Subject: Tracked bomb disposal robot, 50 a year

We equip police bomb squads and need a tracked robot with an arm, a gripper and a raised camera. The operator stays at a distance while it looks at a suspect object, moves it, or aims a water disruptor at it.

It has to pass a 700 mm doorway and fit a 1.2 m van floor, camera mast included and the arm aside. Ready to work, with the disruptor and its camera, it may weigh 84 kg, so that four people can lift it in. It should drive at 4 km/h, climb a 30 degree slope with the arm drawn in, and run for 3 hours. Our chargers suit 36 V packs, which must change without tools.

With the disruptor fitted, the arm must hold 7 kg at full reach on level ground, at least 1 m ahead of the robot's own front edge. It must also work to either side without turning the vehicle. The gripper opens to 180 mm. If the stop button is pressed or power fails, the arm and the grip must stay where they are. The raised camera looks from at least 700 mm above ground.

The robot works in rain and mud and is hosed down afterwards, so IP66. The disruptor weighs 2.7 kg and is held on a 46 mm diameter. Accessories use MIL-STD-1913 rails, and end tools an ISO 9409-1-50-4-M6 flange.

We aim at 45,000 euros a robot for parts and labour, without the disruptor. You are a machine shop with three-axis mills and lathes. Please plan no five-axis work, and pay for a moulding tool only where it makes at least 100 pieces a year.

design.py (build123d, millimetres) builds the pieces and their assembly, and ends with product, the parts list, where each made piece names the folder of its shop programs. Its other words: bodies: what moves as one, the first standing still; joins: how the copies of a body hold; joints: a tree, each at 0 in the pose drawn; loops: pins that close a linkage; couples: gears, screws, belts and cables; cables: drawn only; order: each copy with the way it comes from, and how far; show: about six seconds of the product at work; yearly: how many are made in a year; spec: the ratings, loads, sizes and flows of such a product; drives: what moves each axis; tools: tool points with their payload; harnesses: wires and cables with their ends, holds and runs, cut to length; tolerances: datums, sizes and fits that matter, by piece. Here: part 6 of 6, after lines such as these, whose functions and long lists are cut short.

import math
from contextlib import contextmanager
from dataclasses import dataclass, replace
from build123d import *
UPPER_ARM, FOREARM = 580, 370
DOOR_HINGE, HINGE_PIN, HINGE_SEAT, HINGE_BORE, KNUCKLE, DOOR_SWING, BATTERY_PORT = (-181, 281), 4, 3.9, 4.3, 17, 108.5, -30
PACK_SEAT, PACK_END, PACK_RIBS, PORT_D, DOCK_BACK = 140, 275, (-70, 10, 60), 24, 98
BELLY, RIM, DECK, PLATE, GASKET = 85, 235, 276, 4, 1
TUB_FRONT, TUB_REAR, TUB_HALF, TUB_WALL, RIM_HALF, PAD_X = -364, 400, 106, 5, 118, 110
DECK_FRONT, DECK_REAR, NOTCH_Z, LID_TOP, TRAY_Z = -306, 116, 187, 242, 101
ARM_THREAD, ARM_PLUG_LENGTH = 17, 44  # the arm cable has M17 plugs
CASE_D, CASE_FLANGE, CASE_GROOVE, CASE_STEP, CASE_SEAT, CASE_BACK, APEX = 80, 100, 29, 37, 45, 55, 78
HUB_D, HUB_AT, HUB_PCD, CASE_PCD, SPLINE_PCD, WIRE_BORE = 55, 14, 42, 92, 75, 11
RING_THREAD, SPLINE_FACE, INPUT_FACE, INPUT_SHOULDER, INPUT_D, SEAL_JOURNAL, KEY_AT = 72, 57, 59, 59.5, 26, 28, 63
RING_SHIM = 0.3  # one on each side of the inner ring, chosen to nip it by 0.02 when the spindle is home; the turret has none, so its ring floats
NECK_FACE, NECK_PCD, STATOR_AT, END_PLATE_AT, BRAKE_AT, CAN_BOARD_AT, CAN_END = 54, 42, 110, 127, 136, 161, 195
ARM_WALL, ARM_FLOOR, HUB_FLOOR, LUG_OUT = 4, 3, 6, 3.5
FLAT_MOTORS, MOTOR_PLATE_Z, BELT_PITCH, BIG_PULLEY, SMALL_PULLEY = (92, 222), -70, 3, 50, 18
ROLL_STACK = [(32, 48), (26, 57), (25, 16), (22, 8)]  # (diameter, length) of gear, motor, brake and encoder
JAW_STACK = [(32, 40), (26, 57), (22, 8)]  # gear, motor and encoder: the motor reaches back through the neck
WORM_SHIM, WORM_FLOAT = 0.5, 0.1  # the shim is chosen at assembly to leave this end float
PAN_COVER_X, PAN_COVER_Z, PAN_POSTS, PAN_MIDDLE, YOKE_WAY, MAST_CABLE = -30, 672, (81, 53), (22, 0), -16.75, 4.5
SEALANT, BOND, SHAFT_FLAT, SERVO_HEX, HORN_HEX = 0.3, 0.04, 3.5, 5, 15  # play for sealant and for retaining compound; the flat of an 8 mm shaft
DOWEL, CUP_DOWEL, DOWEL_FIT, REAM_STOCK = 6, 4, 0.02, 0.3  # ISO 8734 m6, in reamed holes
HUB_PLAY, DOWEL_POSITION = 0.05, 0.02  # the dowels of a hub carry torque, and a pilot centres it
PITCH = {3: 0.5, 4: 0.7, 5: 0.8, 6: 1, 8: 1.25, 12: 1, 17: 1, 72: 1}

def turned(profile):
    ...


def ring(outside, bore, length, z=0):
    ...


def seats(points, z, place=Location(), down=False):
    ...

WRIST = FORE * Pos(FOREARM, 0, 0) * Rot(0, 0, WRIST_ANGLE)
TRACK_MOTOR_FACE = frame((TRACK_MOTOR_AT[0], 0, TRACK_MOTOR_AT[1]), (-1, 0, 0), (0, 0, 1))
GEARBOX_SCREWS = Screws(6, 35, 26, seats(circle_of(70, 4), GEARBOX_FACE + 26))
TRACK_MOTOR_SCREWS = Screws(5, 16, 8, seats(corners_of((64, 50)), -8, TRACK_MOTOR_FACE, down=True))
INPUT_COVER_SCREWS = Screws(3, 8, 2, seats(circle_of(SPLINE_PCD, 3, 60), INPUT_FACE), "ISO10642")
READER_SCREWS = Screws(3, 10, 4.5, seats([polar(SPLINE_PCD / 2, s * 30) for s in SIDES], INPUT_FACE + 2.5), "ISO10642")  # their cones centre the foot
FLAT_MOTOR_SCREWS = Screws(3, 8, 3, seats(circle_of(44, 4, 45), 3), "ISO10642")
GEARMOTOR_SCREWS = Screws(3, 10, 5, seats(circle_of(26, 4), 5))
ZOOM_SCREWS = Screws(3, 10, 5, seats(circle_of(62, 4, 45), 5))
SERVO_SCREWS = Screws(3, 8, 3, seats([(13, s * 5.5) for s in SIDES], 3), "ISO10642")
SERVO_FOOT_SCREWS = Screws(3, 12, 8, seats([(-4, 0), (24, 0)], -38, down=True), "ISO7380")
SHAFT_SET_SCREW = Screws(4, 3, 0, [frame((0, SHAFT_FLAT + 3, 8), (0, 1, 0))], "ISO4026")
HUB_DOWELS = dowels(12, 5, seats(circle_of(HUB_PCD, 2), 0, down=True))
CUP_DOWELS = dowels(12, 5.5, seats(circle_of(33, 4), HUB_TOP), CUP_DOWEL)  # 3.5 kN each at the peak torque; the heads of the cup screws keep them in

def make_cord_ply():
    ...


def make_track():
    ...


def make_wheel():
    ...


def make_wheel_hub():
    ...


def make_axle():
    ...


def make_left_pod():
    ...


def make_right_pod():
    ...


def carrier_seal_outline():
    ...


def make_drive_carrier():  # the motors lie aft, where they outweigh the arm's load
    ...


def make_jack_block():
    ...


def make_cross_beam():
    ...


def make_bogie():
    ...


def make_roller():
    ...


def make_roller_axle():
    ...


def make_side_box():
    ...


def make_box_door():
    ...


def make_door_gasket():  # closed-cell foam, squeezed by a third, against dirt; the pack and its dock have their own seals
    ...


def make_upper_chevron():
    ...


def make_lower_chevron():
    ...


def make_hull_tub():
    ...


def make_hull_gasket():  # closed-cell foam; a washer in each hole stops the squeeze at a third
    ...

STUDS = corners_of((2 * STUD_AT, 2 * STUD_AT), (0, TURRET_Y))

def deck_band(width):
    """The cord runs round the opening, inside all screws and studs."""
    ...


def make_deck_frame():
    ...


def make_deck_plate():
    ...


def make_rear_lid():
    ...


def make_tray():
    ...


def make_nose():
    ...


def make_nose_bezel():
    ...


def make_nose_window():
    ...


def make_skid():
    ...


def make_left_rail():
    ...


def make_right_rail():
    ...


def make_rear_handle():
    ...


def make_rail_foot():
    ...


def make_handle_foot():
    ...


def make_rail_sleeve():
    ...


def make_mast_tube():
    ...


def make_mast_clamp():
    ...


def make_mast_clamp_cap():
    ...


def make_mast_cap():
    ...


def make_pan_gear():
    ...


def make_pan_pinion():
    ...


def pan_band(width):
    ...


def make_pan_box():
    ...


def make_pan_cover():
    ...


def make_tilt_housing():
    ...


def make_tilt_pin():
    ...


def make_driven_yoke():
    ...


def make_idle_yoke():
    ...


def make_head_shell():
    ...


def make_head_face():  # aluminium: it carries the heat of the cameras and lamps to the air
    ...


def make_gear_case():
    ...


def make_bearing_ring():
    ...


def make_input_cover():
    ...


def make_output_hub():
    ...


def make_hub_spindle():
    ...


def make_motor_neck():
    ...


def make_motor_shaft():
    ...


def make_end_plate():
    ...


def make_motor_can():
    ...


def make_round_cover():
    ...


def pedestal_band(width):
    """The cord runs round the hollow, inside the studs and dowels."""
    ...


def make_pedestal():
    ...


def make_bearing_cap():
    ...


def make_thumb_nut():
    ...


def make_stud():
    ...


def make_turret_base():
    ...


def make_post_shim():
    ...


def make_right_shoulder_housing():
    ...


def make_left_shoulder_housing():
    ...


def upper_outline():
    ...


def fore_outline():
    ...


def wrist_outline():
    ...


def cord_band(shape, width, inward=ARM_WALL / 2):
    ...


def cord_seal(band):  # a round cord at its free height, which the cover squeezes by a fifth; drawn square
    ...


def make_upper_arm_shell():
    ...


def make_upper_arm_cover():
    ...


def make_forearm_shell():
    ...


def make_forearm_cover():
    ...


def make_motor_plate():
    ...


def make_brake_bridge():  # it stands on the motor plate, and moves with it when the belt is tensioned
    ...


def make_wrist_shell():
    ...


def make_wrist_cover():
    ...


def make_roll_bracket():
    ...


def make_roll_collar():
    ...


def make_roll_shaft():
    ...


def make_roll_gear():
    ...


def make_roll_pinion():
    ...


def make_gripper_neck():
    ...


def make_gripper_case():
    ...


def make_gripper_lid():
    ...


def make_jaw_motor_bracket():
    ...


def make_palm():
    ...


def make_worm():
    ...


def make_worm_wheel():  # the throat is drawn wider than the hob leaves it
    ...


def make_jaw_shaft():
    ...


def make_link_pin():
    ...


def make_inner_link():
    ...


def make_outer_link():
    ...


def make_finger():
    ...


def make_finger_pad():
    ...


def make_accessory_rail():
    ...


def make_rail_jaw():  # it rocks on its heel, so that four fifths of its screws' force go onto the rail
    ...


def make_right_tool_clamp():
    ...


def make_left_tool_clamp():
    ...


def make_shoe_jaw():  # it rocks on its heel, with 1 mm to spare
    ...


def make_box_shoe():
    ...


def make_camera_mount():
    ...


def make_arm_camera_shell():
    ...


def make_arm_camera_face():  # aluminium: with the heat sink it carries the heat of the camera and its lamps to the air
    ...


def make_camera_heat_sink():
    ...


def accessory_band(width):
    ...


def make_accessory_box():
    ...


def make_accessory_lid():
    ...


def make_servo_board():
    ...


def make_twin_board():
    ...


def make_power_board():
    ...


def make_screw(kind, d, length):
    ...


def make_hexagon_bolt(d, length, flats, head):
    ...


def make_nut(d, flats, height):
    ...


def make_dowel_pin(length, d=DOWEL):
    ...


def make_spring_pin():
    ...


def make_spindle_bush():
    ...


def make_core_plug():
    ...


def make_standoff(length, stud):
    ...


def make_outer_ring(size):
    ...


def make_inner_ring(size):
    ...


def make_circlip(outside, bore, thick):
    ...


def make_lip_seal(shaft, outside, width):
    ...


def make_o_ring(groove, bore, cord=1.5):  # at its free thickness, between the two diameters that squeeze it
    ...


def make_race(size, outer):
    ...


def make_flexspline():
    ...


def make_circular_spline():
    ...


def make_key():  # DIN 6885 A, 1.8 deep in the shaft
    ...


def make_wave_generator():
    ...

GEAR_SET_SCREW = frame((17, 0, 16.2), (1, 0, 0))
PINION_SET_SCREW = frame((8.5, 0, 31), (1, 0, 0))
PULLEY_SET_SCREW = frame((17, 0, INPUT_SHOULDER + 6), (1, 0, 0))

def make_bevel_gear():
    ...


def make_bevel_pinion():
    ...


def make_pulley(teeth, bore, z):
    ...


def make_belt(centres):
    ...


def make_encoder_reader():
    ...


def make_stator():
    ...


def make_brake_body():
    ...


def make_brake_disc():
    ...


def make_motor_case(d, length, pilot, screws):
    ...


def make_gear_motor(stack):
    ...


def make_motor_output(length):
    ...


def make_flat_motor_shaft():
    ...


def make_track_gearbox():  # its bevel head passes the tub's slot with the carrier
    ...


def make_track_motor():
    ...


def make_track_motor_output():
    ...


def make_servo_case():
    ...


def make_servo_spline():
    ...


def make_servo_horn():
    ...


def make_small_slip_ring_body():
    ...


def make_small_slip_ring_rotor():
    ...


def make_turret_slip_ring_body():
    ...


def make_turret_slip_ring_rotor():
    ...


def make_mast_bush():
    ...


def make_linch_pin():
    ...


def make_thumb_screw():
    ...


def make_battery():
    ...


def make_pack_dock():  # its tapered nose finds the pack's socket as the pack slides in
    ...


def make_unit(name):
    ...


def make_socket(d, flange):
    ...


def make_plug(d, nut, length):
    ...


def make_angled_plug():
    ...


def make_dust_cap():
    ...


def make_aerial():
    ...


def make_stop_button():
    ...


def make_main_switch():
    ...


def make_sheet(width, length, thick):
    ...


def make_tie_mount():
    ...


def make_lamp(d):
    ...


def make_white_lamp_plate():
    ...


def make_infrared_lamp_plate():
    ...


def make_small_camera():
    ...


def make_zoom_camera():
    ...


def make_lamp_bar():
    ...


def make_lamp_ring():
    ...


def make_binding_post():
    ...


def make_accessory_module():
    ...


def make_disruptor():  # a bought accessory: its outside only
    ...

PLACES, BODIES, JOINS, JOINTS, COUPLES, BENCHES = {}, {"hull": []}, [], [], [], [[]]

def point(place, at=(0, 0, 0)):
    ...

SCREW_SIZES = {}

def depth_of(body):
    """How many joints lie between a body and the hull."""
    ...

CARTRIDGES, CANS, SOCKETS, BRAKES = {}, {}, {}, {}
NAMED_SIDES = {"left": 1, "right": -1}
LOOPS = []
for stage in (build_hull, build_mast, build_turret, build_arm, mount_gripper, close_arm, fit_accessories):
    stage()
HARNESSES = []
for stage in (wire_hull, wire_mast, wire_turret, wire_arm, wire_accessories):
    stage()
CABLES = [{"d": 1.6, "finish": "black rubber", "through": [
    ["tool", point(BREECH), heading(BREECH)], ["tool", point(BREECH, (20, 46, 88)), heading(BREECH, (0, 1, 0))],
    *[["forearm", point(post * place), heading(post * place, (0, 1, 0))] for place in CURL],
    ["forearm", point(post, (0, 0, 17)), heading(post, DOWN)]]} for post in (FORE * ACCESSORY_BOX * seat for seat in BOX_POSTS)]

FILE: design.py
# ======== Tolerances ========
def placed(pins, play):
    """The position of the holes for these dowels."""
    return [{"at": point(pin, (0, 0, -pins.grip)), "d": pins.size + play, "position": DOWEL_POSITION} for pin in pins.seats]


TOLERANCES = {
    "Output hub": {"features": placed(HUB_DOWELS, -DOWEL_FIT) + placed(CUP_DOWELS, -DOWEL_FIT)},  # any hub fits any gear set and any seat
    "Hub spindle": {"features": placed(CUP_DOWELS, HUB_PLAY)},
    "together": [["Gripper case", "Gripper lid"]],  # the reamer is run through the bushes' seats with the lid screwed on
}

# ======== Materials and bought parts ========
CREAM, BLACK, BLACK_NYLON = "#e6dec4 paint", "#26282c anodised", "#1d1e21 plastic"
MADE = {
    ("aluminium A356", CREAM): ["Hull tub"],
    ("aluminium 6061-T6", CREAM): ["Left pod", "Right pod", "Drive carrier", "Jack block", "Deck frame", "Rear lid", "Mast cap", "Pedestal", "Upper arm shell", "Upper arm cover", "Forearm shell",
        "Forearm cover", "Wrist shell", "Wrist cover", "Gripper case", "Gripper lid", "Head face", "Arm camera face"],
    ("stainless steel 304", CREAM): ["Left rail", "Right rail", "Rear handle", "Rail foot", "Handle foot"],
    ("aluminium 6061-T6", BLACK): ["Wheel hub", "Cross beam", "Bogie", "Deck plate", "Mast tube", "Thumb nut", "Motor neck", "Motor can", "Round cover", "Bearing cap", "Mast clamp", "Mast clamp cap",
        "Roll collar", "Palm", "Accessory rail", "Left tool clamp", "Right tool clamp", "Camera heat sink", "Brake bridge"],
    ("aluminium 7075-T6", BLACK): ["Gear case", "Turret base", "Left shoulder housing", "Right shoulder housing", "Gripper neck", "Inner link", "Outer link", "Finger", "Bearing ring", "Rail jaw"],
    ("aluminium 6061-T6", "aluminium"): ["Tray", "End plate", "Motor plate", "Roll bracket", "Input cover"],
    ("aluminium 5052-H32", BLACK): ["White lamp plate", "Infrared lamp plate"],
    ("stainless steel 303", "stainless steel"): ["Axle", "Roller axle", "Link pin", "Tilt pin", "Stud"],
    ("alloy steel 42CrMo4", "blackened steel"): ["Output hub", "Hub spindle", "Motor shaft", "Roll shaft", "Roll gear", "Roll pinion", "Worm", "Jaw shaft"],
    ("aluminium 7075-T6", "aluminium"): ["Jaw motor bracket"],
    ("stainless steel 304", "stainless steel"): ["Post shim"],
    ("brass C360", "brass"): ["Pan gear", "Pan pinion"],
    ("PA6-GF30", BLACK_NYLON): ["Wheel"],
    ("PC-ABS", CREAM): ["Side box", "Box door"],
    ("PA12", CREAM): ["Nose", "Pan box", "Tilt housing", "Head shell", "Arm camera shell", "Accessory box", "Accessory lid", "Pan cover"],
    ("PA12", BLACK_NYLON): ["Nose bezel", "Skid", "Driven yoke", "Idle yoke", "Box shoe", "Camera mount", "Shoe jaw"],
    ("rubber NR", "black rubber"): ["Track", "Roller"],
    ("rubber EPDM", "black rubber"): ["Upper chevron", "Lower chevron", "Finger pad"],
    ("foam", "black rubber"): ["Door gasket", "Hull gasket"],
    ("acrylic", "clear"): ["Nose window"],
    ("FR4", "green plastic"): ["Servo board", "Twin board", "Power board"],
}


def unit(name, material=None, finish=None, grams=None, *threads, **more):
    facts = {"bought": name, "material": material, "finish": finish, "grams": grams, "threads": [t for some in threads for t in some], **more}
    return {key: value for key, value in facts.items() if value}


def thread(d, z0, z1, male=False, places=(Location(),), pitch=None):
    return [{"male": male, "d": d, "pitch": pitch or PITCH[d], "from": point(place, (0, 0, z0)), "to": point(place, (0, 0, z1))} for place in places]


def tapped(screws, depth):
    return thread(screws.size, -screws.grip, -screws.grip - depth, places=screws.seats)


MADE_THREADS = {"Gear case": thread(RING_THREAD, 2, 11), "Bearing ring": thread(RING_THREAD, 2, 11.5, True),
                "Deck frame": thread(8, 0, -17.5, places=seats(STUDS, DECK)), "Stud": thread(8, DECK - 16, DECK + PLATE, True)}
WAVE_SET = "strain wave reducer, high-torque cup set 25 with keyed hollow input, 160 to 1, 140 N m average, 229 N m peak"
CROSSED_ROLLER = "crossed roller bearing RB 4010, 40 x 65 x 10, split outer ring, 10.6 kN"
TURRET_BEARING = "slim crossed roller bearing CRBS 808, 80 x 96 x 8, full complement, 15.5 kN"
TORQUE_MOTOR = "frameless torque motor 70 x 10, bore 16, 36 V 3 A, 0.75 N m, 1200 rpm, Hall sensors"
BRAKE = "spring-applied brake 0.6 N m, 36 V 6 W, bore 6, 46 x 16"
FLAT_MOTOR = "flat brushless motor 60 x 38 with Hall sensors and long shaft, 36 V 4 A 110 W, 0.5 N m"
ROLL_GEARMOTOR = "planetary gear motor 32 x 129 with spring-applied brake and multi-turn absolute encoder, 36 V 1.5 A, 25 rpm, 6 N m, 9 N m peak at 2.25 A"
JAW_GEARMOTOR = "coreless planetary gear motor 32 x 105 with multi-turn absolute encoder, 36 V 1.5 A, 75 rpm, 3.9 N m, 7 N m at 2.7 A for 2 s"
TRACK_MOTOR = "brushless flange motor 70 x 130, 36 V 16.5 A 500 W, with brake and encoder, on a right-angle planetary gearbox 80 x 130, 27 to 1, 40 N m, hollow hexagon output"
SERVO = "bus servo 40 x 20 x 30 with absolute encoder, CAN, 12 V 0.8 A, 2 N m, endless"
SMALL_SLIP_RING = "capsule slip ring 16 mm with drive lug, 2 ways 5 A, 6 ways 2 A, twisted pairs"
TURRET_SLIP_RING = "capsule slip ring 30 mm with torque lug, 2 ways 15 A, 6 ways 5 A, 4 ways 2 A, twisted pairs"
STOP = "sealed mushroom stop switch, M16 bush, latching, 2 NC, 36 V 2 A"


BOUGHT = {
    "Track motor": unit(TRACK_MOTOR, "steel", "black paint", 2200, tapped(TRACK_MOTOR_SCREWS.seen_from(TRACK_MOTOR_FACE), 8)),
    "Track gearbox": unit(TRACK_MOTOR, "steel", "black paint", 2400, tapped(GEARBOX_SCREWS, 12)),
    "Track motor output": unit(TRACK_MOTOR, "steel", "steel", 190),
    "Cord ply": unit("endless aramid cord ply 2040 x 140 x 1, dipped for bonding to rubber", "aramid cloth", "black rubber", 330),
    "Battery": unit("sealed lithium-ion pack 36 V 20 Ah with protection circuit, fuse and thermistor, blind-mate socket", "ABS", "black plastic", 4000),
    "Track controller": unit("two-channel brushless controller 36 V 2 x 40 A with braking chopper, stop input, CAN, protected brake outputs", "aluminium", "aluminium", 420),
    "Brake resistor": unit("aluminium-clad braking resistor 2.2 ohm, 4 kJ a pulse, with thermal cut-out", "aluminium", "aluminium", 260),
    "Computer": unit("fanless computer 12 V 15 W with inertial sensor, CAN, Ethernet switch and lamp outputs", "aluminium", BLACK, 480),
    "Radio": unit("mesh radio 12 V 8 W", "aluminium", "aluminium", 160),
    "Aerial": unit("stub aerial 2.4 GHz, bulkhead mount M12, SMA", "ABS", "black plastic", 40, thread(12, -9, 0, True)),
    "Stop button": unit(STOP, "PA6", "red plastic", 16, thread(16, -13, 0, True, pitch=1)),
    "Stop button nut": unit(STOP, "PA6", "grey plastic", 1.5, thread(16, 0, 4, pitch=1)),
    "Main switch": unit("sealed latching power switch, M12 bush, 36 V 3 A", "stainless steel", "stainless steel", 12, thread(12, -10, 0, True)),
    "Tie mount": unit("adhesive cable tie mount 12 x 12", "PA6", "white plastic", 0.3),
    "Socket": unit("sealed circular panel socket M12, 2 power pins 12 A and 6 signal pins", "brass", "#55534a paint", 16, thread(12, -8, 0, True), thread(12, 3, 13, True)),
    "Plug": unit("sealed circular cable plug M12, 2 power pins 12 A and 6 signal pins", "PA6", "black plastic", 22, thread(12, 3.5, 13)),
    "Angled plug": unit("sealed angled cable plug M12, 2 power pins 12 A and 6 signal pins", "PA6", "black plastic", 22, thread(12, 3.5, 13)),
    "Arm socket": unit("sealed circular panel socket M17, 8 power pins 14 A and 4 signal pins", "brass", "#55534a paint", 30, thread(ARM_THREAD, -8, 0, True), thread(ARM_THREAD, 3, 13, True)),
    "Arm plug": unit("sealed circular cable plug M17, 8 power pins 14 A and 4 signal pins", "PA6", "black plastic", 30, thread(ARM_THREAD, 3.5, 13)),
    "Panel nut": unit("panel nut M12 x 1", "brass", "brass", 2, thread(12, 0, 3)),
    "Terminal nut": unit("thin nut M8, DIN 439", "brass", "brass", 3, thread(8, 0, 4)),
    "Dust cap": unit("dust cap for M12 socket", "aluminium", "#55534a paint", 9, thread(12, 3.5, 13)),
    "Nose camera": unit("wide-angle camera 22 mm, 12 V 1 W", "aluminium", BLACK, 25),
    "Thermal camera": unit("thermal camera 22 mm, 12 V 1 W", "aluminium", BLACK, 28),
    "Rear camera": unit("sealed bulkhead camera M12, 12 V 1 W", "aluminium", BLACK, 18, thread(12, -16, 0, True)),
    "Zoom camera": unit("network zoom camera block 10 to 42 V 5 W with lamp outputs and video input", "aluminium", BLACK, 210, tapped(ZOOM_SCREWS, 7)),
    "Camera converter": unit("potted DC-DC converter 25 x 25 x 10, 18 to 75 V in, 12 V 0.8 A out, current-limited", "aluminium", BLACK, 17),
    "Gap pad": unit("thermal gap pad 16 x 34 x 1.3, 3 W/mK, self-adhesive", "silicone", "grey rubber", 2),
    "Lens window": unit("glass window 46 x 2", "glass", "clear", 8),
    "White lamp": unit("sealed white LED lamp 14 mm, 12 V 1 W", "aluminium", "chrome", 6),
    "Infrared lamp": unit("sealed infrared LED lamp 8 mm, 12 V 0.3 W", "aluminium", "chrome", 2),
    "Lamp bar": unit("twin LED lamp, white and infrared, 12 V 1 W", "aluminium", "#6d7076 paint", 14),
    "Lamp ring": unit("LED ring of four lamps, 12 V 1 W", "aluminium", "#6d7076 paint", 16),
    "Accessory module": unit("potted accessory interface module 18 to 75 V 1 W, isolated output", "ABS", "black plastic", 60),
    "Red terminal": unit("binding post M8, red", "brass", "red plastic", 8, thread(8, -10, 0, True)),
    "Black terminal": unit("binding post M8, black", "brass", "black plastic", 8, thread(8, -10, 0, True)),
    "Disruptor": unit("recoilless water disruptor, 46 mm clamp seat", "stainless steel", "stainless steel", 2700),
    "Flexspline": unit(WAVE_SET, "alloy steel", "steel", 55),
    "Circular spline": unit(WAVE_SET, "cast iron", "steel", 180, tapped(INPUT_COVER_SCREWS, 10), tapped(READER_SCREWS, 10)),
    "Wave generator": unit(WAVE_SET, "bearing steel", "steel", 175),
    "Crossed roller outer ring": unit(CROSSED_ROLLER, "bearing steel", "steel", 93),
    "Crossed roller inner ring": unit(CROSSED_ROLLER, "bearing steel", "steel", 67),
    "Bevel gear": unit("stock bevel gear, module 1.5, 32 teeth, with keyway", "steel C45", "steel", 55, thread(3, -4, 1, places=[GEAR_SET_SCREW])),
    "Bevel pinion": unit("stock bevel pinion, module 1.5, 16 teeth", "steel C45", "steel", 36, thread(4, -4.5, 1, places=[PINION_SET_SCREW])),
    "Worm wheel": unit("stock throated worm wheel, module 2, 19 teeth, hexagon bore 12", "aluminium bronze", "bronze", 135),
    "Large pulley": unit("timing pulley HTD 3M, 50 teeth, 9 wide, with keyway", "aluminium", "aluminium", 38, thread(3, -4, 2, places=[PULLEY_SET_SCREW])),
    "Small pulley": unit("timing pulley HTD 3M, 18 teeth, 9 wide", "steel C45", "steel", 14, thread(4, -3, 1, places=SHAFT_SET_SCREW.seats)),
    "Elbow belt": unit("timing belt HTD 288-3M-9", "rubber", "black rubber", 7),
    "Wrist belt": unit("timing belt HTD 399-3M-9", "rubber", "black rubber", 10),
    "Encoder ring": unit("magnetic encoder ring 22, bore 15, absolute", "steel", "steel", 9),
    "Encoder reader": unit("absolute encoder reader on its foot, 3.3 V, SSI", "PA6", "black plastic", 6),
    "Motor stator": unit(TORQUE_MOTOR, "steel", "copper", 175),
    "Motor rotor": unit(TORQUE_MOTOR, "steel", "steel", 85),
    "Brake body": unit(BRAKE, "mild steel S235", "zinc steel", 120),
    "Brake disc": unit(BRAKE, "steel", "blackened steel", 13),
    "Flat motor": unit(FLAT_MOTOR, "steel", "steel", 470, tapped(FLAT_MOTOR_SCREWS, 6)),
    "Flat motor shaft": unit(FLAT_MOTOR, "steel", "steel", 12),
    "Roll motor": unit(ROLL_GEARMOTOR, "steel", "steel", 410, tapped(GEARMOTOR_SCREWS, 6)),
    "Roll motor shaft": unit(ROLL_GEARMOTOR, "steel", "steel", 14),
    "Jaw motor": unit(JAW_GEARMOTOR, "steel", "steel", 340, tapped(GEARMOTOR_SCREWS, 6)),
    "Jaw motor shaft": unit(JAW_GEARMOTOR, "steel", "steel", 14),
    "Servo case": unit(SERVO, "aluminium", BLACK, 70, tapped(SERVO_SCREWS, 6), tapped(SERVO_FOOT_SCREWS, 6)),
    "Servo spline": unit(SERVO, "steel", "steel", 4, thread(3, 7, -1)),
    "Turret slip ring body": unit(TURRET_SLIP_RING, "aluminium", BLACK, 22),
    "Turret slip ring rotor": unit(TURRET_SLIP_RING, "PA6", "black plastic", 6),
    "Small slip ring body": unit(SMALL_SLIP_RING, "aluminium", BLACK, 10),
    "Small slip ring rotor": unit(SMALL_SLIP_RING, "PA6", "black plastic", 4),
    "Lip seal 30": unit("rotary shaft seal 30 x 47 x 7, type AS, nbr", "rubber", "black rubber", 16),
    "Lip seal 55": unit("rotary shaft seal 55 x 65 x 7, nbr", "rubber", "black rubber", 14),
    "Lip seal 28": unit("rotary shaft seal 28 x 35 x 4, springless, nbr", "rubber", "black rubber", 3),
    "Lip seal 25": unit("rotary shaft seal 25 x 32 x 4, springless, nbr", "rubber", "black rubber", 2.5),
    "Lip seal 12": unit("rotary shaft seal 12 x 16 x 3, springless, nbr", "rubber", "black rubber", 0.6),
    "Roll seal": unit("rotary shaft seal 28 x 37 x 4, springless, nbr", "rubber", "black rubber", 3.5),
    "Pedestal seal": unit("sealing cord 1.5, endless, 675 long, EPDM", "rubber", "black rubber", 1.4),
    "Can O-ring": unit("O-ring 80 x 1.5, nbr", "rubber", "black rubber", 0.6),
    "Cover O-ring": unit("O-ring 66 x 1.5, nbr", "rubber", "black rubber", 0.5),
    "Small O-ring": unit("O-ring 7 x 1.5, nbr", "rubber", "black rubber", 0.06),
    "Pivot O-ring": unit("O-ring 12 x 1.5, nbr", "rubber", "black rubber", 0.09),
    "Pan seal": unit("sealing cord 1.5, endless, 281 long, EPDM", "rubber", "black rubber", 0.6),
    "Accessory seal": unit("sealing cord 1.5, endless, 468 long, EPDM", "rubber", "black rubber", 1),
    "Upper arm seal": unit("sealing cord 1.5, endless, 1438 long, EPDM", "rubber", "black rubber", 3),
    "Forearm seal": unit("sealing cord 1.5, endless, 1078 long, EPDM", "rubber", "black rubber", 2),
    "Wrist seal": unit("sealing cord 1.5, endless, 558 long, EPDM", "rubber", "black rubber", 1),
    "Carrier seal": unit("sealing cord 1.5, endless, 308 long, EPDM", "rubber", "black rubber", 0.6),
    "Deck seal": unit("sealing cord 1.5, endless, 1300 long, EPDM", "rubber", "black rubber", 3),
    "Lid strip": unit("self-adhesive closed-cell foam strip 6 x 1.5, EPDM", "foam", "black rubber", 0.4),
    "Dock O-ring": unit("O-ring 21 x 1.5, nbr", "rubber", "black rubber", 0.15),
    "Turret O-ring": unit("O-ring 84 x 1.5, nbr", "rubber", "black rubber", 0.6),
    "Case O-ring": unit("O-ring 76 x 2, nbr", "rubber", "black rubber", 0.9),
    "Pack dock": unit("sealed blind-mate battery plug 24 mm with XT60 contacts, 30 A", "PA6", "black plastic", 32),
    "Turret bearing outer ring": unit(TURRET_BEARING, "bearing steel", "steel", 60),
    "Turret bearing inner ring": unit(TURRET_BEARING, "bearing steel", "steel", 66),
    "Retaining ring 80": unit("shaft circlip 80 x 2.5 without lugs, for a DIN 471 groove", "spring steel", "blackened steel", 22),
    "Hub bush": unit("rubber cable bush 11.5 x 14 x 6, EPDM", "rubber", "black rubber", 0.4),
    "Tilt bush": unit("rubber cable bush 6.5 x 8.5 x 10.5, EPDM", "rubber", "black rubber", 0.3),
    "Stop washer": unit("small washer DIN 433 M5", "stainless steel", "stainless steel", 0.3),
    "Mast bush": unit("rubber end cap for tube 42 x 2 with cable hole 4.4, EPDM", "rubber", "black rubber", 8),
    "Pinion bush": unit("wrapped bronze bush 6 x 8 x 8", "bronze", "bronze", 1.4),
    "Servo horn": unit("servo horn, hexagon 15", "stainless steel", "stainless steel", 4.5),
    "Washer M8": unit("ISO7089 M8", finish="stainless steel"),
    "Rail sleeve": unit("rubber grip tape 2 thick, self-adhesive, wound", "rubber", "#3a3d44 rubber", 24),
    "Key": unit("parallel key DIN 6885 A 3 x 3 x 6", "steel C45", "steel", 0.4),
    "Dowel pin 6x12": unit("hardened dowel pin 6 m6 x 12, ISO 8734", "steel", "steel", 2.6),
    "Dowel pin 6x20": unit("hardened dowel pin 6 m6 x 20, ISO 8734", "stainless steel", "stainless steel", 4.4),
    "Dowel pin 4x12": unit("hardened dowel pin 4 m6 x 12, ISO 8734", "steel", "steel", 1.2),
    "Spring pin": unit("heavy coiled spring pin 6 x 16, ISO 8748", "spring steel", "zinc steel", 2.4),
    "Ring shim": unit("shim ring DIN 988 40 x 50 x 0.3", "steel", "steel", 1.7),
    "Worm shim": unit("shim ring DIN 988 10 x 16 x 0.5", "steel", "steel", 0.5),
    "Spindle bush": unit("flanged cable bush 9 x 11 x 13 with rounded mouth, nylon", "PA6", "white plastic", 0.9),
    "Core plug": unit("cup plug DIN 443, 14", "stainless steel", "stainless steel", 2.2),
    "Shaft circlip 25": unit("shaft circlip DIN 471 25 x 1.2", "spring steel", "blackened steel", 2),
    "Shaft circlip 20": unit("shaft circlip DIN 471 20 x 1.2", "spring steel", "blackened steel", 1.3),
    "Linch pin": unit("linch pin 6 x 32 with spring ring clip, DIN 11023", "spring steel", "zinc steel", 17),
    "Hinge pin": unit("hinge pin 4 x 110, knurled at one end", "stainless steel", "stainless steel", 12),
    "Thumb screw": unit("knurled thumb screw M5 x 14", "stainless steel", "black plastic", 14, thread(5, -14, 0, True)),
    "Threaded insert": unit("INSERT M5x10"),
    "Shaft bush": unit("sintered bronze bush 12 x 16 x 10", "bronze", "bronze", 6),
    "Pin bush": unit("wrapped bronze bush 8 x 10 x 10", "bronze", "bronze", 2),
    "Thrust washer": unit("sintered bronze thrust washer 8 x 18 x 1.5", "bronze", "bronze", 2.2),
    "Roller washer": unit("mudguard washer 5.5 x 30 x 2", "stainless steel", "#4a4c50 paint", 11),
    "Hexagon bolt M8x40": unit("ISO4017 M8x40", finish="stainless steel"),
    "Hexagon bolt M6x14": unit("ISO4017 M6x14", finish="zinc steel"),
    "Cable bush": unit("rubber cable bush 4.4 x 13 x 4, EPDM", "rubber", "black rubber", 0.5),
    "Washer M6": unit("large washer DIN 9021 M6", "stainless steel", "stainless steel", 2.8),
    "Washer M5": unit("large washer DIN 9021 M5", "stainless steel", "blackened steel", 1.5),
    "Washer M3": unit("large washer DIN 9021 M3", "stainless steel", "stainless steel", 0.4),
    "Nut M4": unit("ISO4032 M4", finish="stainless steel"),
    "Nut M8": unit("ISO4032 M8", finish="stainless steel"),
    "Standoff M3x25": unit("hexagon standoff M3 x 25, male and female", "brass", "brass", 4, thread(3, 0, -6), thread(3, -25, -31, True)),
    "Standoff M3x8": unit("hexagon standoff M3 x 8, male and female", "brass", "brass", 1.4, thread(3, 0, -6), thread(3, -8, -13, True)),
    "Bearing 608 outer ring": unit("BEARING 608"),
    "Bearing 608 inner ring": unit("BEARING 608"),
    "Bearing 6001 outer ring": unit("BEARING 6001"),
    "Bearing 6001 inner ring": unit("BEARING 6001"),
    "Bearing 6005 outer ring": unit("BEARING 6005"),
    "Bearing 6005 inner ring": unit("BEARING 6005"),
    "Bearing 6201 outer ring": unit("BEARING 6201"),
    "Bearing 6201 inner ring": unit("BEARING 6201"),
    "Bearing 6702 outer ring": unit("sealed ball bearing 6702, 15 x 21 x 4", "bearing steel", "steel", 2.4),
    "Bearing 6702 inner ring": unit("sealed ball bearing 6702, 15 x 21 x 4", "bearing steel", "steel", 1.6),
    "Bearing 6804 outer ring": unit("BEARING 6804"),
    "Bearing 6804 inner ring": unit("BEARING 6804"),
    "Bearing 6805 outer ring": unit("BEARING 6805"),
    "Bearing 6805 inner ring": unit("BEARING 6805"),
    "Bearing 7200 outer ring": unit("angular contact ball bearing 7200 B, 10 x 30 x 9", "bearing steel", "steel", 18),
    "Bearing 7200 inner ring": unit("angular contact ball bearing 7200 B, 10 x 30 x 9", "bearing steel", "steel", 12),
}


def copies(piece, shape):
    return [place * shape for place in PLACES[piece]]


if __name__ == "__main__":
    assembly = Compound(children=[
        *copies("Hull tub", make_hull_tub()),  # Hull tub
        *copies("Tray", make_tray()),  # Tray
        *copies("Power board", make_power_board()),  # Power board
        *copies("Cross beam", make_cross_beam()),  # Cross beam
        *copies("Bogie", make_bogie()),  # Bogie
        *copies("Roller axle", make_roller_axle()),  # Roller axle
        *copies("Roller", make_roller()),  # Roller
        *copies("Drive carrier", make_drive_carrier()),  # Drive carrier
        *copies("Axle", make_axle()),  # Axle
        *copies("Left pod", make_left_pod()),  # Left pod
        *copies("Jack block", make_jack_block()),  # Jack block
        *copies("Side box", make_side_box()),  # Side box

        *copies("Door gasket", make_door_gasket()),  # Door gasket
        *copies("Box door", make_box_door()),  # Box door
        *copies("Upper chevron", make_upper_chevron()),  # Upper chevron
        *copies("Lower chevron", make_lower_chevron()),  # Lower chevron
        *copies("Wheel", make_wheel()),  # Wheel
        *copies("Wheel hub", make_wheel_hub()),  # Wheel hub
        *copies("Track", make_track()),  # Track
        *copies("Right pod", make_right_pod()),  # Right pod
        *copies("Hull gasket", make_hull_gasket()),  # Hull gasket
        *copies("Deck frame", make_deck_frame()),  # Deck frame
        *copies("Nose", make_nose()),  # Nose
        *copies("White lamp plate", make_white_lamp_plate()),  # White lamp plate
        *copies("Infrared lamp plate", make_infrared_lamp_plate()),  # Infrared lamp plate
        *copies("Nose bezel", make_nose_bezel()),  # Nose bezel
        *copies("Nose window", make_nose_window()),  # Nose window
        *copies("Skid", make_skid()),  # Skid
        *copies("Rear lid", make_rear_lid()),  # Rear lid
        *copies("Deck plate", make_deck_plate()),  # Deck plate
        *copies("Rear handle", make_rear_handle()),  # Rear handle
        *copies("Handle foot", make_handle_foot()),  # Handle foot
        *copies("Left rail", make_left_rail()),  # Left rail
        *copies("Rail foot", make_rail_foot()),  # Rail foot
        *copies("Right rail", make_right_rail()),  # Right rail
        *copies("Mast clamp", make_mast_clamp()),  # Mast clamp
        *copies("Mast clamp cap", make_mast_clamp_cap()),  # Mast clamp cap
        *copies("Mast tube", make_mast_tube()),  # Mast tube
        *copies("Mast cap", make_mast_cap()),  # Mast cap
        *copies("Pan box", make_pan_box()),  # Pan box
        *copies("Pan cover", make_pan_cover()),  # Pan cover
        *copies("Pan gear", make_pan_gear()),  # Pan gear
        *copies("Pan pinion", make_pan_pinion()),  # Pan pinion
        *copies("Tilt housing", make_tilt_housing()),  # Tilt housing
        *copies("Tilt pin", make_tilt_pin()),  # Tilt pin
        *copies("Driven yoke", make_driven_yoke()),  # Driven yoke
        *copies("Idle yoke", make_idle_yoke()),  # Idle yoke
        *copies("Head shell", make_head_shell()),  # Head shell
        *copies("Head face", make_head_face()),  # Head face
        *copies("Pedestal", make_pedestal()),  # Pedestal
        *copies("Gear case", make_gear_case()),  # Gear case
        *copies("Bearing ring", make_bearing_ring()),  # Bearing ring
        *copies("Output hub", make_output_hub()),  # Output hub
        *copies("Hub spindle", make_hub_spindle()),  # Hub spindle
        *copies("Input cover", make_input_cover()),  # Input cover
        *copies("Bearing cap", make_bearing_cap()),  # Bearing cap
        *copies("Thumb nut", make_thumb_nut()),  # Thumb nut
        *copies("Stud", make_stud()),  # Stud
        *copies("Turret base", make_turret_base()),  # Turret base
        *copies("Post shim", make_post_shim()),  # Post shim
        *copies("Motor neck", make_motor_neck()),  # Motor neck
        *copies("Motor shaft", make_motor_shaft()),  # Motor shaft
        *copies("End plate", make_end_plate()),  # End plate
        *copies("Servo board", make_servo_board()),  # Servo board
        *copies("Left shoulder housing", make_left_shoulder_housing()),  # Left shoulder housing
        *copies("Round cover", make_round_cover()),  # Round cover
        *copies("Upper arm shell", make_upper_arm_shell()),  # Upper arm shell
        *copies("Forearm shell", make_forearm_shell()),  # Forearm shell
        *copies("Motor plate", make_motor_plate()),  # Motor plate
        *copies("Accessory rail", make_accessory_rail()),  # Accessory rail
        *copies("Wrist shell", make_wrist_shell()),  # Wrist shell
        *copies("Twin board", make_twin_board()),  # Twin board
        *copies("Roll collar", make_roll_collar()),  # Roll collar
        *copies("Roll gear", make_roll_gear()),  # Roll gear
        *copies("Roll shaft", make_roll_shaft()),  # Roll shaft
        *copies("Roll bracket", make_roll_bracket()),  # Roll bracket
        *copies("Roll pinion", make_roll_pinion()),  # Roll pinion
        *copies("Upper arm cover", make_upper_arm_cover()),  # Upper arm cover
        *copies("Right shoulder housing", make_right_shoulder_housing()),  # Right shoulder housing
        *copies("Motor can", make_motor_can()),  # Motor can
        *copies("Gripper neck", make_gripper_neck()),  # Gripper neck
        *copies("Gripper case", make_gripper_case()),  # Gripper case
        *copies("Jaw motor bracket", make_jaw_motor_bracket()),  # Jaw motor bracket
        *copies("Jaw shaft", make_jaw_shaft()),  # Jaw shaft
        *copies("Worm", make_worm()),  # Worm
        *copies("Palm", make_palm()),  # Palm
        *copies("Gripper lid", make_gripper_lid()),  # Gripper lid
        *copies("Link pin", make_link_pin()),  # Link pin
        *copies("Finger", make_finger()),  # Finger
        *copies("Finger pad", make_finger_pad()),  # Finger pad
        *copies("Inner link", make_inner_link()),  # Inner link
        *copies("Outer link", make_outer_link()),  # Outer link
        *copies("Forearm cover", make_forearm_cover()),  # Forearm cover
        *copies("Wrist cover", make_wrist_cover()),  # Wrist cover
        *copies("Box shoe", make_box_shoe()),  # Box shoe
        *copies("Accessory box", make_accessory_box()),  # Accessory box
        *copies("Accessory lid", make_accessory_lid()),  # Accessory lid
        *copies("Left tool clamp", make_left_tool_clamp()),  # Left tool clamp
        *copies("Rail jaw", make_rail_jaw()),  # Rail jaw
        *copies("Right tool clamp", make_right_tool_clamp()),  # Right tool clamp
        *copies("Camera mount", make_camera_mount()),  # Camera mount
        *copies("Arm camera shell", make_arm_camera_shell()),  # Arm camera shell
        *copies("Arm camera face", make_arm_camera_face()),  # Arm camera face
        *copies("Camera heat sink", make_camera_heat_sink()),  # Camera heat sink
        *copies("Brake bridge", make_brake_bridge()),  # Brake bridge
        *copies("Shoe jaw", make_shoe_jaw()),  # Shoe jaw
        *copies("Track controller", make_unit("Track controller")),  # Track controller
        *copies("Computer", make_unit("Computer")),  # Computer
        *copies("Radio", make_unit("Radio")),  # Radio
        *copies("Brake resistor", make_unit("Brake resistor")),  # Brake resistor
        *copies("Standoff M3x8", make_standoff(8, 5)),  # Standoff M3x8
        *copies("Rear camera", turned([(0, -16), (12, -16), (12, 0), (22, 0), (22, 10, 2), (0, 10)])),  # Rear camera
        *copies("Bearing 6001 outer ring", make_outer_ring("6001")),  # Bearing 6001 outer ring
        *copies("Bearing 6001 inner ring", make_inner_ring("6001")),  # Bearing 6001 inner ring
        *copies("Roller washer", ring(30, 5.5, 2)),  # Roller washer
        *copies("Bearing 6005 outer ring", make_outer_ring("6005")),  # Bearing 6005 outer ring
        *copies("Bearing 6005 inner ring", make_inner_ring("6005")),  # Bearing 6005 inner ring
        *copies("Lip seal 30", make_lip_seal(30, 47, 7)),  # Lip seal 30
        *copies("Shaft circlip 25", make_circlip(31, 23.9, 1.2)),  # Shaft circlip 25
        *copies("Carrier seal", cord_seal(cord_band(carrier_seal_outline(), 1.2))),  # Carrier seal
        *copies("Track motor", make_track_motor()),  # Track motor
        *copies("Track gearbox", make_track_gearbox()),  # Track gearbox
        *copies("Track motor output", make_track_motor_output()),  # Track motor output
        *copies("Washer M8", ring(16, 8.4, 1.6)),  # Washer M8
        *copies("Nut M8", make_nut(8, 13, 6.8)),  # Nut M8
        *copies("Hexagon bolt M8x40", make_hexagon_bolt(8, 40, 13, 5.3)),  # Hexagon bolt M8x40
        *copies("Hexagon bolt M6x14", make_hexagon_bolt(6, 14, 10, 4)),  # Hexagon bolt M6x14
        *copies("Washer M6", ring(18, 6.4, 1.6)),  # Washer M6
        *copies("Threaded insert", ring(6, 5, 10, -10)),  # Threaded insert
        *copies("Pack dock", make_pack_dock()),  # Pack dock
        *copies("Dock O-ring", make_o_ring(21.7, PORT_D)),  # Dock O-ring
        *copies("Battery", make_battery()),  # Battery
        *copies("Hinge pin", ring(HINGE_PIN, 0, 110)),  # Hinge pin
        *copies("Thumb screw", make_thumb_screw()),  # Thumb screw
        *copies("Linch pin", make_linch_pin()),  # Linch pin
        *copies("Cord ply", make_cord_ply()),  # Cord ply
        *copies("Stop washer", ring(9, 5.3, GASKET)),  # Stop washer
        *copies("Lid strip", make_sheet(2 * RIM_HALF - 6, LID_TOP - RIM - GASKET, 1.5 * GASKET)),  # Lid strip
        *copies("Nose camera", make_small_camera()),  # Nose camera
        *copies("White lamp", make_lamp(14)),  # White lamp
        *copies("Infrared lamp", make_lamp(8)),  # Infrared lamp
        *copies("Socket", make_socket(12, 21)),  # Socket
        *copies("Arm socket", make_socket(ARM_THREAD, 23)),  # Arm socket
        *copies("Aerial", make_aerial()),  # Aerial
        *copies("Main switch", make_main_switch()),  # Main switch
        *copies("Stop button", make_stop_button()),  # Stop button
        *copies("Stop button nut", make_nut(16, 20, 4)),  # Stop button nut
        *copies("Deck seal", cord_seal(deck_band(1.2))),  # Deck seal
        *copies("Rail sleeve", make_rail_sleeve()),  # Rail sleeve
        *copies("Mast bush", make_mast_bush()),  # Mast bush
        *copies("Cable bush", ring(13 - BOND, MAST_CABLE - 0.1, 4)),  # Cable bush
        *copies("Bearing 6804 outer ring", make_outer_ring("6804")),  # Bearing 6804 outer ring
        *copies("Bearing 6804 inner ring", make_inner_ring("6804")),  # Bearing 6804 inner ring
        *copies("Servo case", make_servo_case()),  # Servo case
        *copies("Servo spline", make_servo_spline()),  # Servo spline
        *copies("Washer M3", ring(9, 3.2, 0.8)),  # Washer M3
        *copies("Small slip ring body", make_small_slip_ring_body()),  # Small slip ring body
        *copies("Small slip ring rotor", make_small_slip_ring_rotor()),  # Small slip ring rotor
        *copies("Tilt bush", ring(8.5 - BOND, 6.5, 10.5)),  # Tilt bush
        *copies("Servo horn", make_servo_horn()),  # Servo horn
        *copies("Small O-ring", make_o_ring(7.4, 9.8)),  # Small O-ring
        *copies("Pivot O-ring", make_o_ring(12, 14.4)),  # Pivot O-ring
        *copies("Pan seal", cord_seal(pan_band(1.2))),  # Pan seal
        *copies("Zoom camera", make_zoom_camera()),  # Zoom camera
        *copies("Lens window", ring(46, 0, 2)),  # Lens window
        *copies("Thermal camera", make_small_camera()),  # Thermal camera
        *copies("Lamp bar", make_lamp_bar()),  # Lamp bar
        *copies("Crossed roller outer ring", make_race("RB 4010", True)),  # Crossed roller outer ring
        *copies("Crossed roller inner ring", make_race("RB 4010", False)),  # Crossed roller inner ring
        *copies("Lip seal 55", make_lip_seal(HUB_D, 65, 7)),  # Lip seal 55
        *copies("Lip seal 28", make_lip_seal(SEAL_JOURNAL, 35, 4)),  # Lip seal 28
        *copies("Lip seal 25", make_lip_seal(25, 32, 4)),  # Lip seal 25
        *copies("Lip seal 12", make_lip_seal(11.96, 16, 3)),  # Lip seal 12
        *copies("Roll seal", make_lip_seal(28, 37, 4)),  # Roll seal
        *copies("Pedestal seal", cord_seal(pedestal_band(1.2))),  # Pedestal seal
        *copies("Ring shim", ring(50, 40.1, RING_SHIM)),  # Ring shim
        *copies("Worm shim", ring(16, 10.1, WORM_SHIM)),  # Worm shim
        *copies("Spindle bush", make_spindle_bush()),  # Spindle bush
        *copies("Flexspline", make_flexspline()),  # Flexspline
        *copies("Circular spline", make_circular_spline()),  # Circular spline
        *copies("Wave generator", make_wave_generator()),  # Wave generator
        *copies("Key", make_key()),  # Key
        *copies("Dowel pin 6x12", make_dowel_pin(12)),  # Dowel pin 6x12
        *copies("Dowel pin 6x20", make_dowel_pin(20)),  # Dowel pin 6x20
        *copies("Dowel pin 4x12", make_dowel_pin(12, CUP_DOWEL)),  # Dowel pin 4x12
        *copies("Spring pin", make_spring_pin()),  # Spring pin
        *copies("Core plug", make_core_plug()),  # Core plug
        *copies("Bearing 6702 outer ring", make_race("6702", True)),  # Bearing 6702 outer ring
        *copies("Bearing 6702 inner ring", make_race("6702", False)),  # Bearing 6702 inner ring
        *copies("Bevel gear", make_bevel_gear()),  # Bevel gear
        *copies("Encoder ring", turned([(17, 70), (17, 73), (22, 73), (22, APEX), (15 + BOND, APEX), (15 + BOND, 70)])),  # Encoder ring
        *copies("Encoder reader", make_encoder_reader()),  # Encoder reader
        *copies("Turret O-ring", make_o_ring(84, 86.3)),  # Turret O-ring
        *copies("Turret bearing outer ring", make_race("CRBS 808", True)),  # Turret bearing outer ring
        *copies("Turret bearing inner ring", make_race("CRBS 808", False)),  # Turret bearing inner ring
        *copies("Retaining ring 80", make_circlip(86, 76.5, 2.5)),  # Retaining ring 80
        *copies("Hub bush", ring(14 - BOND, 11.5, HUB_FLOOR)),  # Hub bush
        *copies("Turret slip ring body", make_turret_slip_ring_body()),  # Turret slip ring body
        *copies("Turret slip ring rotor", make_turret_slip_ring_rotor()),  # Turret slip ring rotor
        *copies("Motor stator", make_stator()),  # Motor stator
        *copies("Motor rotor", ring(49.8, 16, 11, STATOR_AT)),  # Motor rotor
        *copies("Bearing 6201 outer ring", make_outer_ring("6201")),  # Bearing 6201 outer ring
        *copies("Bearing 6201 inner ring", make_inner_ring("6201")),  # Bearing 6201 inner ring
        *copies("Bevel pinion", make_bevel_pinion()),  # Bevel pinion
        *copies("Bearing 608 outer ring", make_outer_ring("608")),  # Bearing 608 outer ring
        *copies("Bearing 608 inner ring", make_inner_ring("608")),  # Bearing 608 inner ring
        *copies("Brake body", make_brake_body()),  # Brake body
        *copies("Brake disc", make_brake_disc()),  # Brake disc
        *copies("Standoff M3x25", make_standoff(CAN_BOARD_AT - BRAKE_AT, 6)),  # Standoff M3x25
        *copies("Cover O-ring", make_o_ring(67.7, 70)),  # Cover O-ring
        *copies("Large pulley", make_pulley(BIG_PULLEY, INPUT_D + 0.02, INPUT_SHOULDER)),  # Large pulley
        *copies("Case O-ring", make_o_ring(76.5, CASE_D, 2)),  # Case O-ring
        *copies("Flat motor", make_motor_case(60, 38, 22, FLAT_MOTOR_SCREWS)),  # Flat motor
        *copies("Flat motor shaft", make_flat_motor_shaft()),  # Flat motor shaft
        *copies("Small pulley", make_pulley(SMALL_PULLEY, 8 + BOND, 3.5)),  # Small pulley
        *copies("Elbow belt", make_belt(FLAT_MOTORS[0])),  # Elbow belt
        *copies("Wrist belt", make_belt(FOREARM - FLAT_MOTORS[1])),  # Wrist belt
        *copies("Pinion bush", ring(8, 6, 8)),  # Pinion bush
        *copies("Dust cap", make_dust_cap()),  # Dust cap
        *copies("Bearing 6805 outer ring", make_outer_ring("6805")),  # Bearing 6805 outer ring
        *copies("Bearing 6805 inner ring", make_inner_ring("6805")),  # Bearing 6805 inner ring
        *copies("Shaft circlip 20", make_circlip(26, 19, 1.2)),  # Shaft circlip 20
        *copies("Roll motor", make_gear_motor(ROLL_STACK)),  # Roll motor
        *copies("Roll motor shaft", make_motor_output(20)),  # Roll motor shaft
        *copies("Upper arm seal", cord_seal(cord_band(upper_outline(), 1.2))),  # Upper arm seal
        *copies("Can O-ring", make_o_ring(81.7, 84)),  # Can O-ring
        *copies("Shaft bush", ring(16, 12, 10)),  # Shaft bush
        *copies("Pin bush", ring(10, 8, 10)),  # Pin bush
        *copies("Jaw motor", make_gear_motor(JAW_STACK)),  # Jaw motor
        *copies("Jaw motor shaft", make_motor_output(20)),  # Jaw motor shaft
        *copies("Worm wheel", make_worm_wheel()),  # Worm wheel
        *copies("Thrust washer", ring(18, 8.1, 1.5)),  # Thrust washer
        *copies("Bearing 7200 outer ring", make_race("7200", True)),  # Bearing 7200 outer ring
        *copies("Bearing 7200 inner ring", make_race("7200", False)),  # Bearing 7200 inner ring
        *copies("Washer M5", ring(15, 5.3, 1.2)),  # Washer M5
        *copies("Forearm seal", cord_seal(cord_band(fore_outline(), 1.2))),  # Forearm seal
        *copies("Wrist seal", cord_seal(cord_band(wrist_outline(), 1.2))),  # Wrist seal
        *copies("Nut M4", make_nut(4, 7, 3.2)),  # Nut M4
        *copies("Accessory module", make_accessory_module()),  # Accessory module
        *copies("Accessory seal", cord_seal(accessory_band(1.2))),  # Accessory seal
        *copies("Panel nut", make_nut(12, 15, 3)),  # Panel nut
        *copies("Red terminal", make_binding_post()),  # Red terminal
        *copies("Terminal nut", make_nut(8, 13, 4)),  # Terminal nut
        *copies("Black terminal", make_binding_post()),  # Black terminal
        *copies("Disruptor", make_disruptor()),  # Disruptor
        *copies("Lamp ring", make_lamp_ring()),  # Lamp ring
        *copies("Camera converter", make_sheet(25, 25, 10)),  # Camera converter
        *copies("Gap pad", make_sheet(16, 34, 1.3)),  # Gap pad
        *copies("Plug", make_plug(12, 21, 40)),  # Plug
        *copies("Arm plug", make_plug(ARM_THREAD, 23, ARM_PLUG_LENGTH)),  # Arm plug
        *copies("Angled plug", make_angled_plug()),  # Angled plug
        *copies("Tie mount", make_tie_mount()),  # Tie mount
        *copies("Countersunk screw M3x8", make_screw("ISO10642", 3, 8)),  # Countersunk screw M3x8
        *copies("Countersunk screw M3x10", make_screw("ISO10642", 3, 10)),  # Countersunk screw M3x10
        *copies("Countersunk screw M3x12", make_screw("ISO10642", 3, 12)),  # Countersunk screw M3x12
        *copies("Countersunk screw M4x14", make_screw("ISO10642", 4, 14)),  # Countersunk screw M4x14
        *copies("Set screw M3x4", make_screw("ISO4026", 3, 4)),  # Set screw M3x4
        *copies("Set screw M4x3", make_screw("ISO4026", 4, 3)),  # Set screw M4x3
        *copies("Set screw M4x5", make_screw("ISO4026", 4, 5)),  # Set screw M4x5
        *copies("Set screw M5x6", make_screw("ISO4026", 5, 6)),  # Set screw M5x6
        *copies("Cap screw M3x6", make_screw("ISO4762", 3, 6)),  # Cap screw M3x6
        *copies("Cap screw M3x8", make_screw("ISO4762", 3, 8)),  # Cap screw M3x8
        *copies("Cap screw M3x10", make_screw("ISO4762", 3, 10)),  # Cap screw M3x10
        *copies("Cap screw M3x12", make_screw("ISO4762", 3, 12)),  # Cap screw M3x12
        *copies("Cap screw M3x20", make_screw("ISO4762", 3, 20)),  # Cap screw M3x20
        *copies("Cap screw M4x8", make_screw("ISO4762", 4, 8)),  # Cap screw M4x8
        *copies("Cap screw M4x10", make_screw("ISO4762", 4, 10)),  # Cap screw M4x10
        *copies("Cap screw M4x12", make_screw("ISO4762", 4, 12)),  # Cap screw M4x12
        *copies("Cap screw M4x16", make_screw("ISO4762", 4, 16)),  # Cap screw M4x16
        *copies("Cap screw M4x20", make_screw("ISO4762", 4, 20)),  # Cap screw M4x20
        *copies("Cap screw M4x30", make_screw("ISO4762", 4, 30)),  # Cap screw M4x30
        *copies("Cap screw M4x40", make_screw("ISO4762", 4, 40)),  # Cap screw M4x40
        *copies("Cap screw M4x45", make_screw("ISO4762", 4, 45)),  # Cap screw M4x45
        *copies("Cap screw M5x16", make_screw("ISO4762", 5, 16)),  # Cap screw M5x16
        *copies("Cap screw M5x35", make_screw("ISO4762", 5, 35)),  # Cap screw M5x35
        *copies("Cap screw M6x12", make_screw("ISO4762", 6, 12)),  # Cap screw M6x12
        *copies("Cap screw M6x25", make_screw("ISO4762", 6, 25)),  # Cap screw M6x25
        *copies("Cap screw M6x35", make_screw("ISO4762", 6, 35)),  # Cap screw M6x35
        *copies("Cap screw M6x55", make_screw("ISO4762", 6, 55)),  # Cap screw M6x55
        *copies("Cap screw M8x16", make_screw("ISO4762", 8, 16)),  # Cap screw M8x16
        *copies("Cap screw M8x20", make_screw("ISO4762", 8, 20)),  # Cap screw M8x20
        *copies("Cap screw M8x25", make_screw("ISO4762", 8, 25)),  # Cap screw M8x25
        *copies("Cap screw M8x50", make_screw("ISO4762", 8, 50)),  # Cap screw M8x50
        *copies("Button screw M3x4", make_screw("ISO7380", 3, 4)),  # Button screw M3x4
        *copies("Button screw M3x6", make_screw("ISO7380", 3, 6)),  # Button screw M3x6
        *copies("Button screw M3x10", make_screw("ISO7380", 3, 10)),  # Button screw M3x10
        *copies("Button screw M3x12", make_screw("ISO7380", 3, 12)),  # Button screw M3x12
        *copies("Button screw M3x20", make_screw("ISO7380", 3, 20)),  # Button screw M3x20
        *copies("Button screw M4x10", make_screw("ISO7380", 4, 10)),  # Button screw M4x10
        *copies("Button screw M4x12", make_screw("ISO7380", 4, 12)),  # Button screw M4x12
        *copies("Button screw M5x10", make_screw("ISO7380", 5, 10)),  # Button screw M5x10
        *copies("Button screw M5x12", make_screw("ISO7380", 5, 12)),  # Button screw M5x12
        *copies("Button screw M6x12", make_screw("ISO7380", 6, 12)),  # Button screw M6x12
        *copies("Button screw M6x16", make_screw("ISO7380", 6, 16)),  # Button screw M6x16
        *copies("Tapping screw 2.9x9.5", make_screw("TAPPING", 2.9, 9.5)),  # Tapping screw 2.9x9.5
        *copies("Tapping screw 2.9x13", make_screw("TAPPING", 2.9, 13)),  # Tapping screw 2.9x13
        *copies("Tapping screw 4.8x13", make_screw("TAPPING", 4.8, 13)),  # Tapping screw 4.8x13
        *copies("Tapping screw 4.8x25", make_screw("TAPPING", 4.8, 25)),  # Tapping screw 4.8x25
    ])

product = {
    "name": "Tracked bomb disposal robot",
    "yearly": 50,
    "pieces": {
        **{name: {"folder": name.lower().replace(" ", "_"), "material": material, "finish": finish, **({"threads": MADE_THREADS[name]} if name in MADE_THREADS else {})}
           for (material, finish), names in MADE.items() for name in names},
        **BOUGHT,
        **{name: {"bought": f"{kind} {'' if kind == 'TAPPING' else 'M'}{d}x{length}", "finish": "zinc steel"} for name, (kind, d, length) in SCREW_SIZES.items()},  # zinc flake; cap screws 12.9, the others 10.9
    },
    "bodies": BODIES,
    "joins": JOINS,  # screws and studs in metal get a locker that also seals their holes; the flanges of pods, posts, necks, collar, gripper and camera faces get sealant
    "joints": sorted(JOINTS, key=lambda joint: depth_of(joint["moves"])),
    "loops": LOOPS,
    "couples": COUPLES,
    "drives": [
        *[{"joint": f"{side} track", "by": [f"Track gearbox-{k}", f"Track motor output-{k}"], "rated": 40, "peak": 90, "speed": 660, "brake": True} for k, side in enumerate(NAMED_SIDES, 1)],
        {"joint": "turret", "by": [CANS["turret"]["stator"], CANS["turret"]["rotor"]], "rated": 140, "peak": 229, "speed": 20, "brake": True},  # 0.75 N m x 320 x 0.62
        {"joint": "shoulder", "by": [CANS["left shoulder"]["stator"], CANS["left shoulder"]["rotor"]], "rated": 280, "peak": 458, "speed": 15, "brake": True},  # the same, on both sides
        {"joint": "elbow", "by": ["Flat motor-1", "Flat motor shaft-1"], "rated": 138, "peak": 172, "speed": 20, "brake": True},  # 0.5 N m x 444 x 0.62
        {"joint": "wrist pitch", "by": ["Flat motor-2", "Flat motor shaft-2"], "rated": 138, "peak": 172, "speed": 28, "brake": True},
        {"joint": "wrist roll", "by": ["Roll motor-1", "Roll motor shaft-1"], "rated": 14, "peak": 20, "speed": 60, "brake": True},  # 6 N m x 41 / 17
        {"joint": "jaws", "by": ["Jaw motor-1", "Jaw motor shaft-1"], "rated": 17, "peak": 60, "speed": 24},  # rated by the wheels; 7 N m x 19 x 0.45 gives 330 N at each finger, which the worm then holds
        {"joint": "pan", "by": ["Servo case-1", "Servo spline-1"], "rated": 2, "peak": 3, "speed": 60},
        {"joint": "tilt", "by": ["Servo case-2", "Servo spline-2"], "rated": 2, "peak": 3, "speed": 60},
    ],
    "tools": [{"on": "Palm-1", "at": point(WRIST, (500, 0, 0)), "payload_kg": 7}],  # with the arm level ahead the robot tips at 8.7 kg, and without the disruptor at 10.7
    "harnesses": HARNESSES,
    "cables": CABLES,
    "tolerances": TOLERANCES,
    "order": BENCHES[0],
    "show": [
        {"move": {"left track": 200, "right track": 200, "pan": 35, "elbow": 60, "shoulder": -25}, "seconds": 1.3},
        {"move": {"turret": 25, "shoulder": -80, "elbow": 75, "wrist pitch": -15, "tilt": -25}, "seconds": 1.5},
        {"move": {"jaws": 85}, "seconds": 0.9},
        {"move": {"shoulder": -35, "elbow": 105, "wrist pitch": -5, "tilt": 15}, "seconds": 1.3},
        {"move": {"turret": -50, "wrist roll": 180, "pan": -20}, "seconds": 1.5},
    ],
    "spec": {"grams": 84000, "volts": 36, "ip": 66, "run_hours": 3},  # 80 kg, and 4 kg for the disruptor with its clamp and camera
}
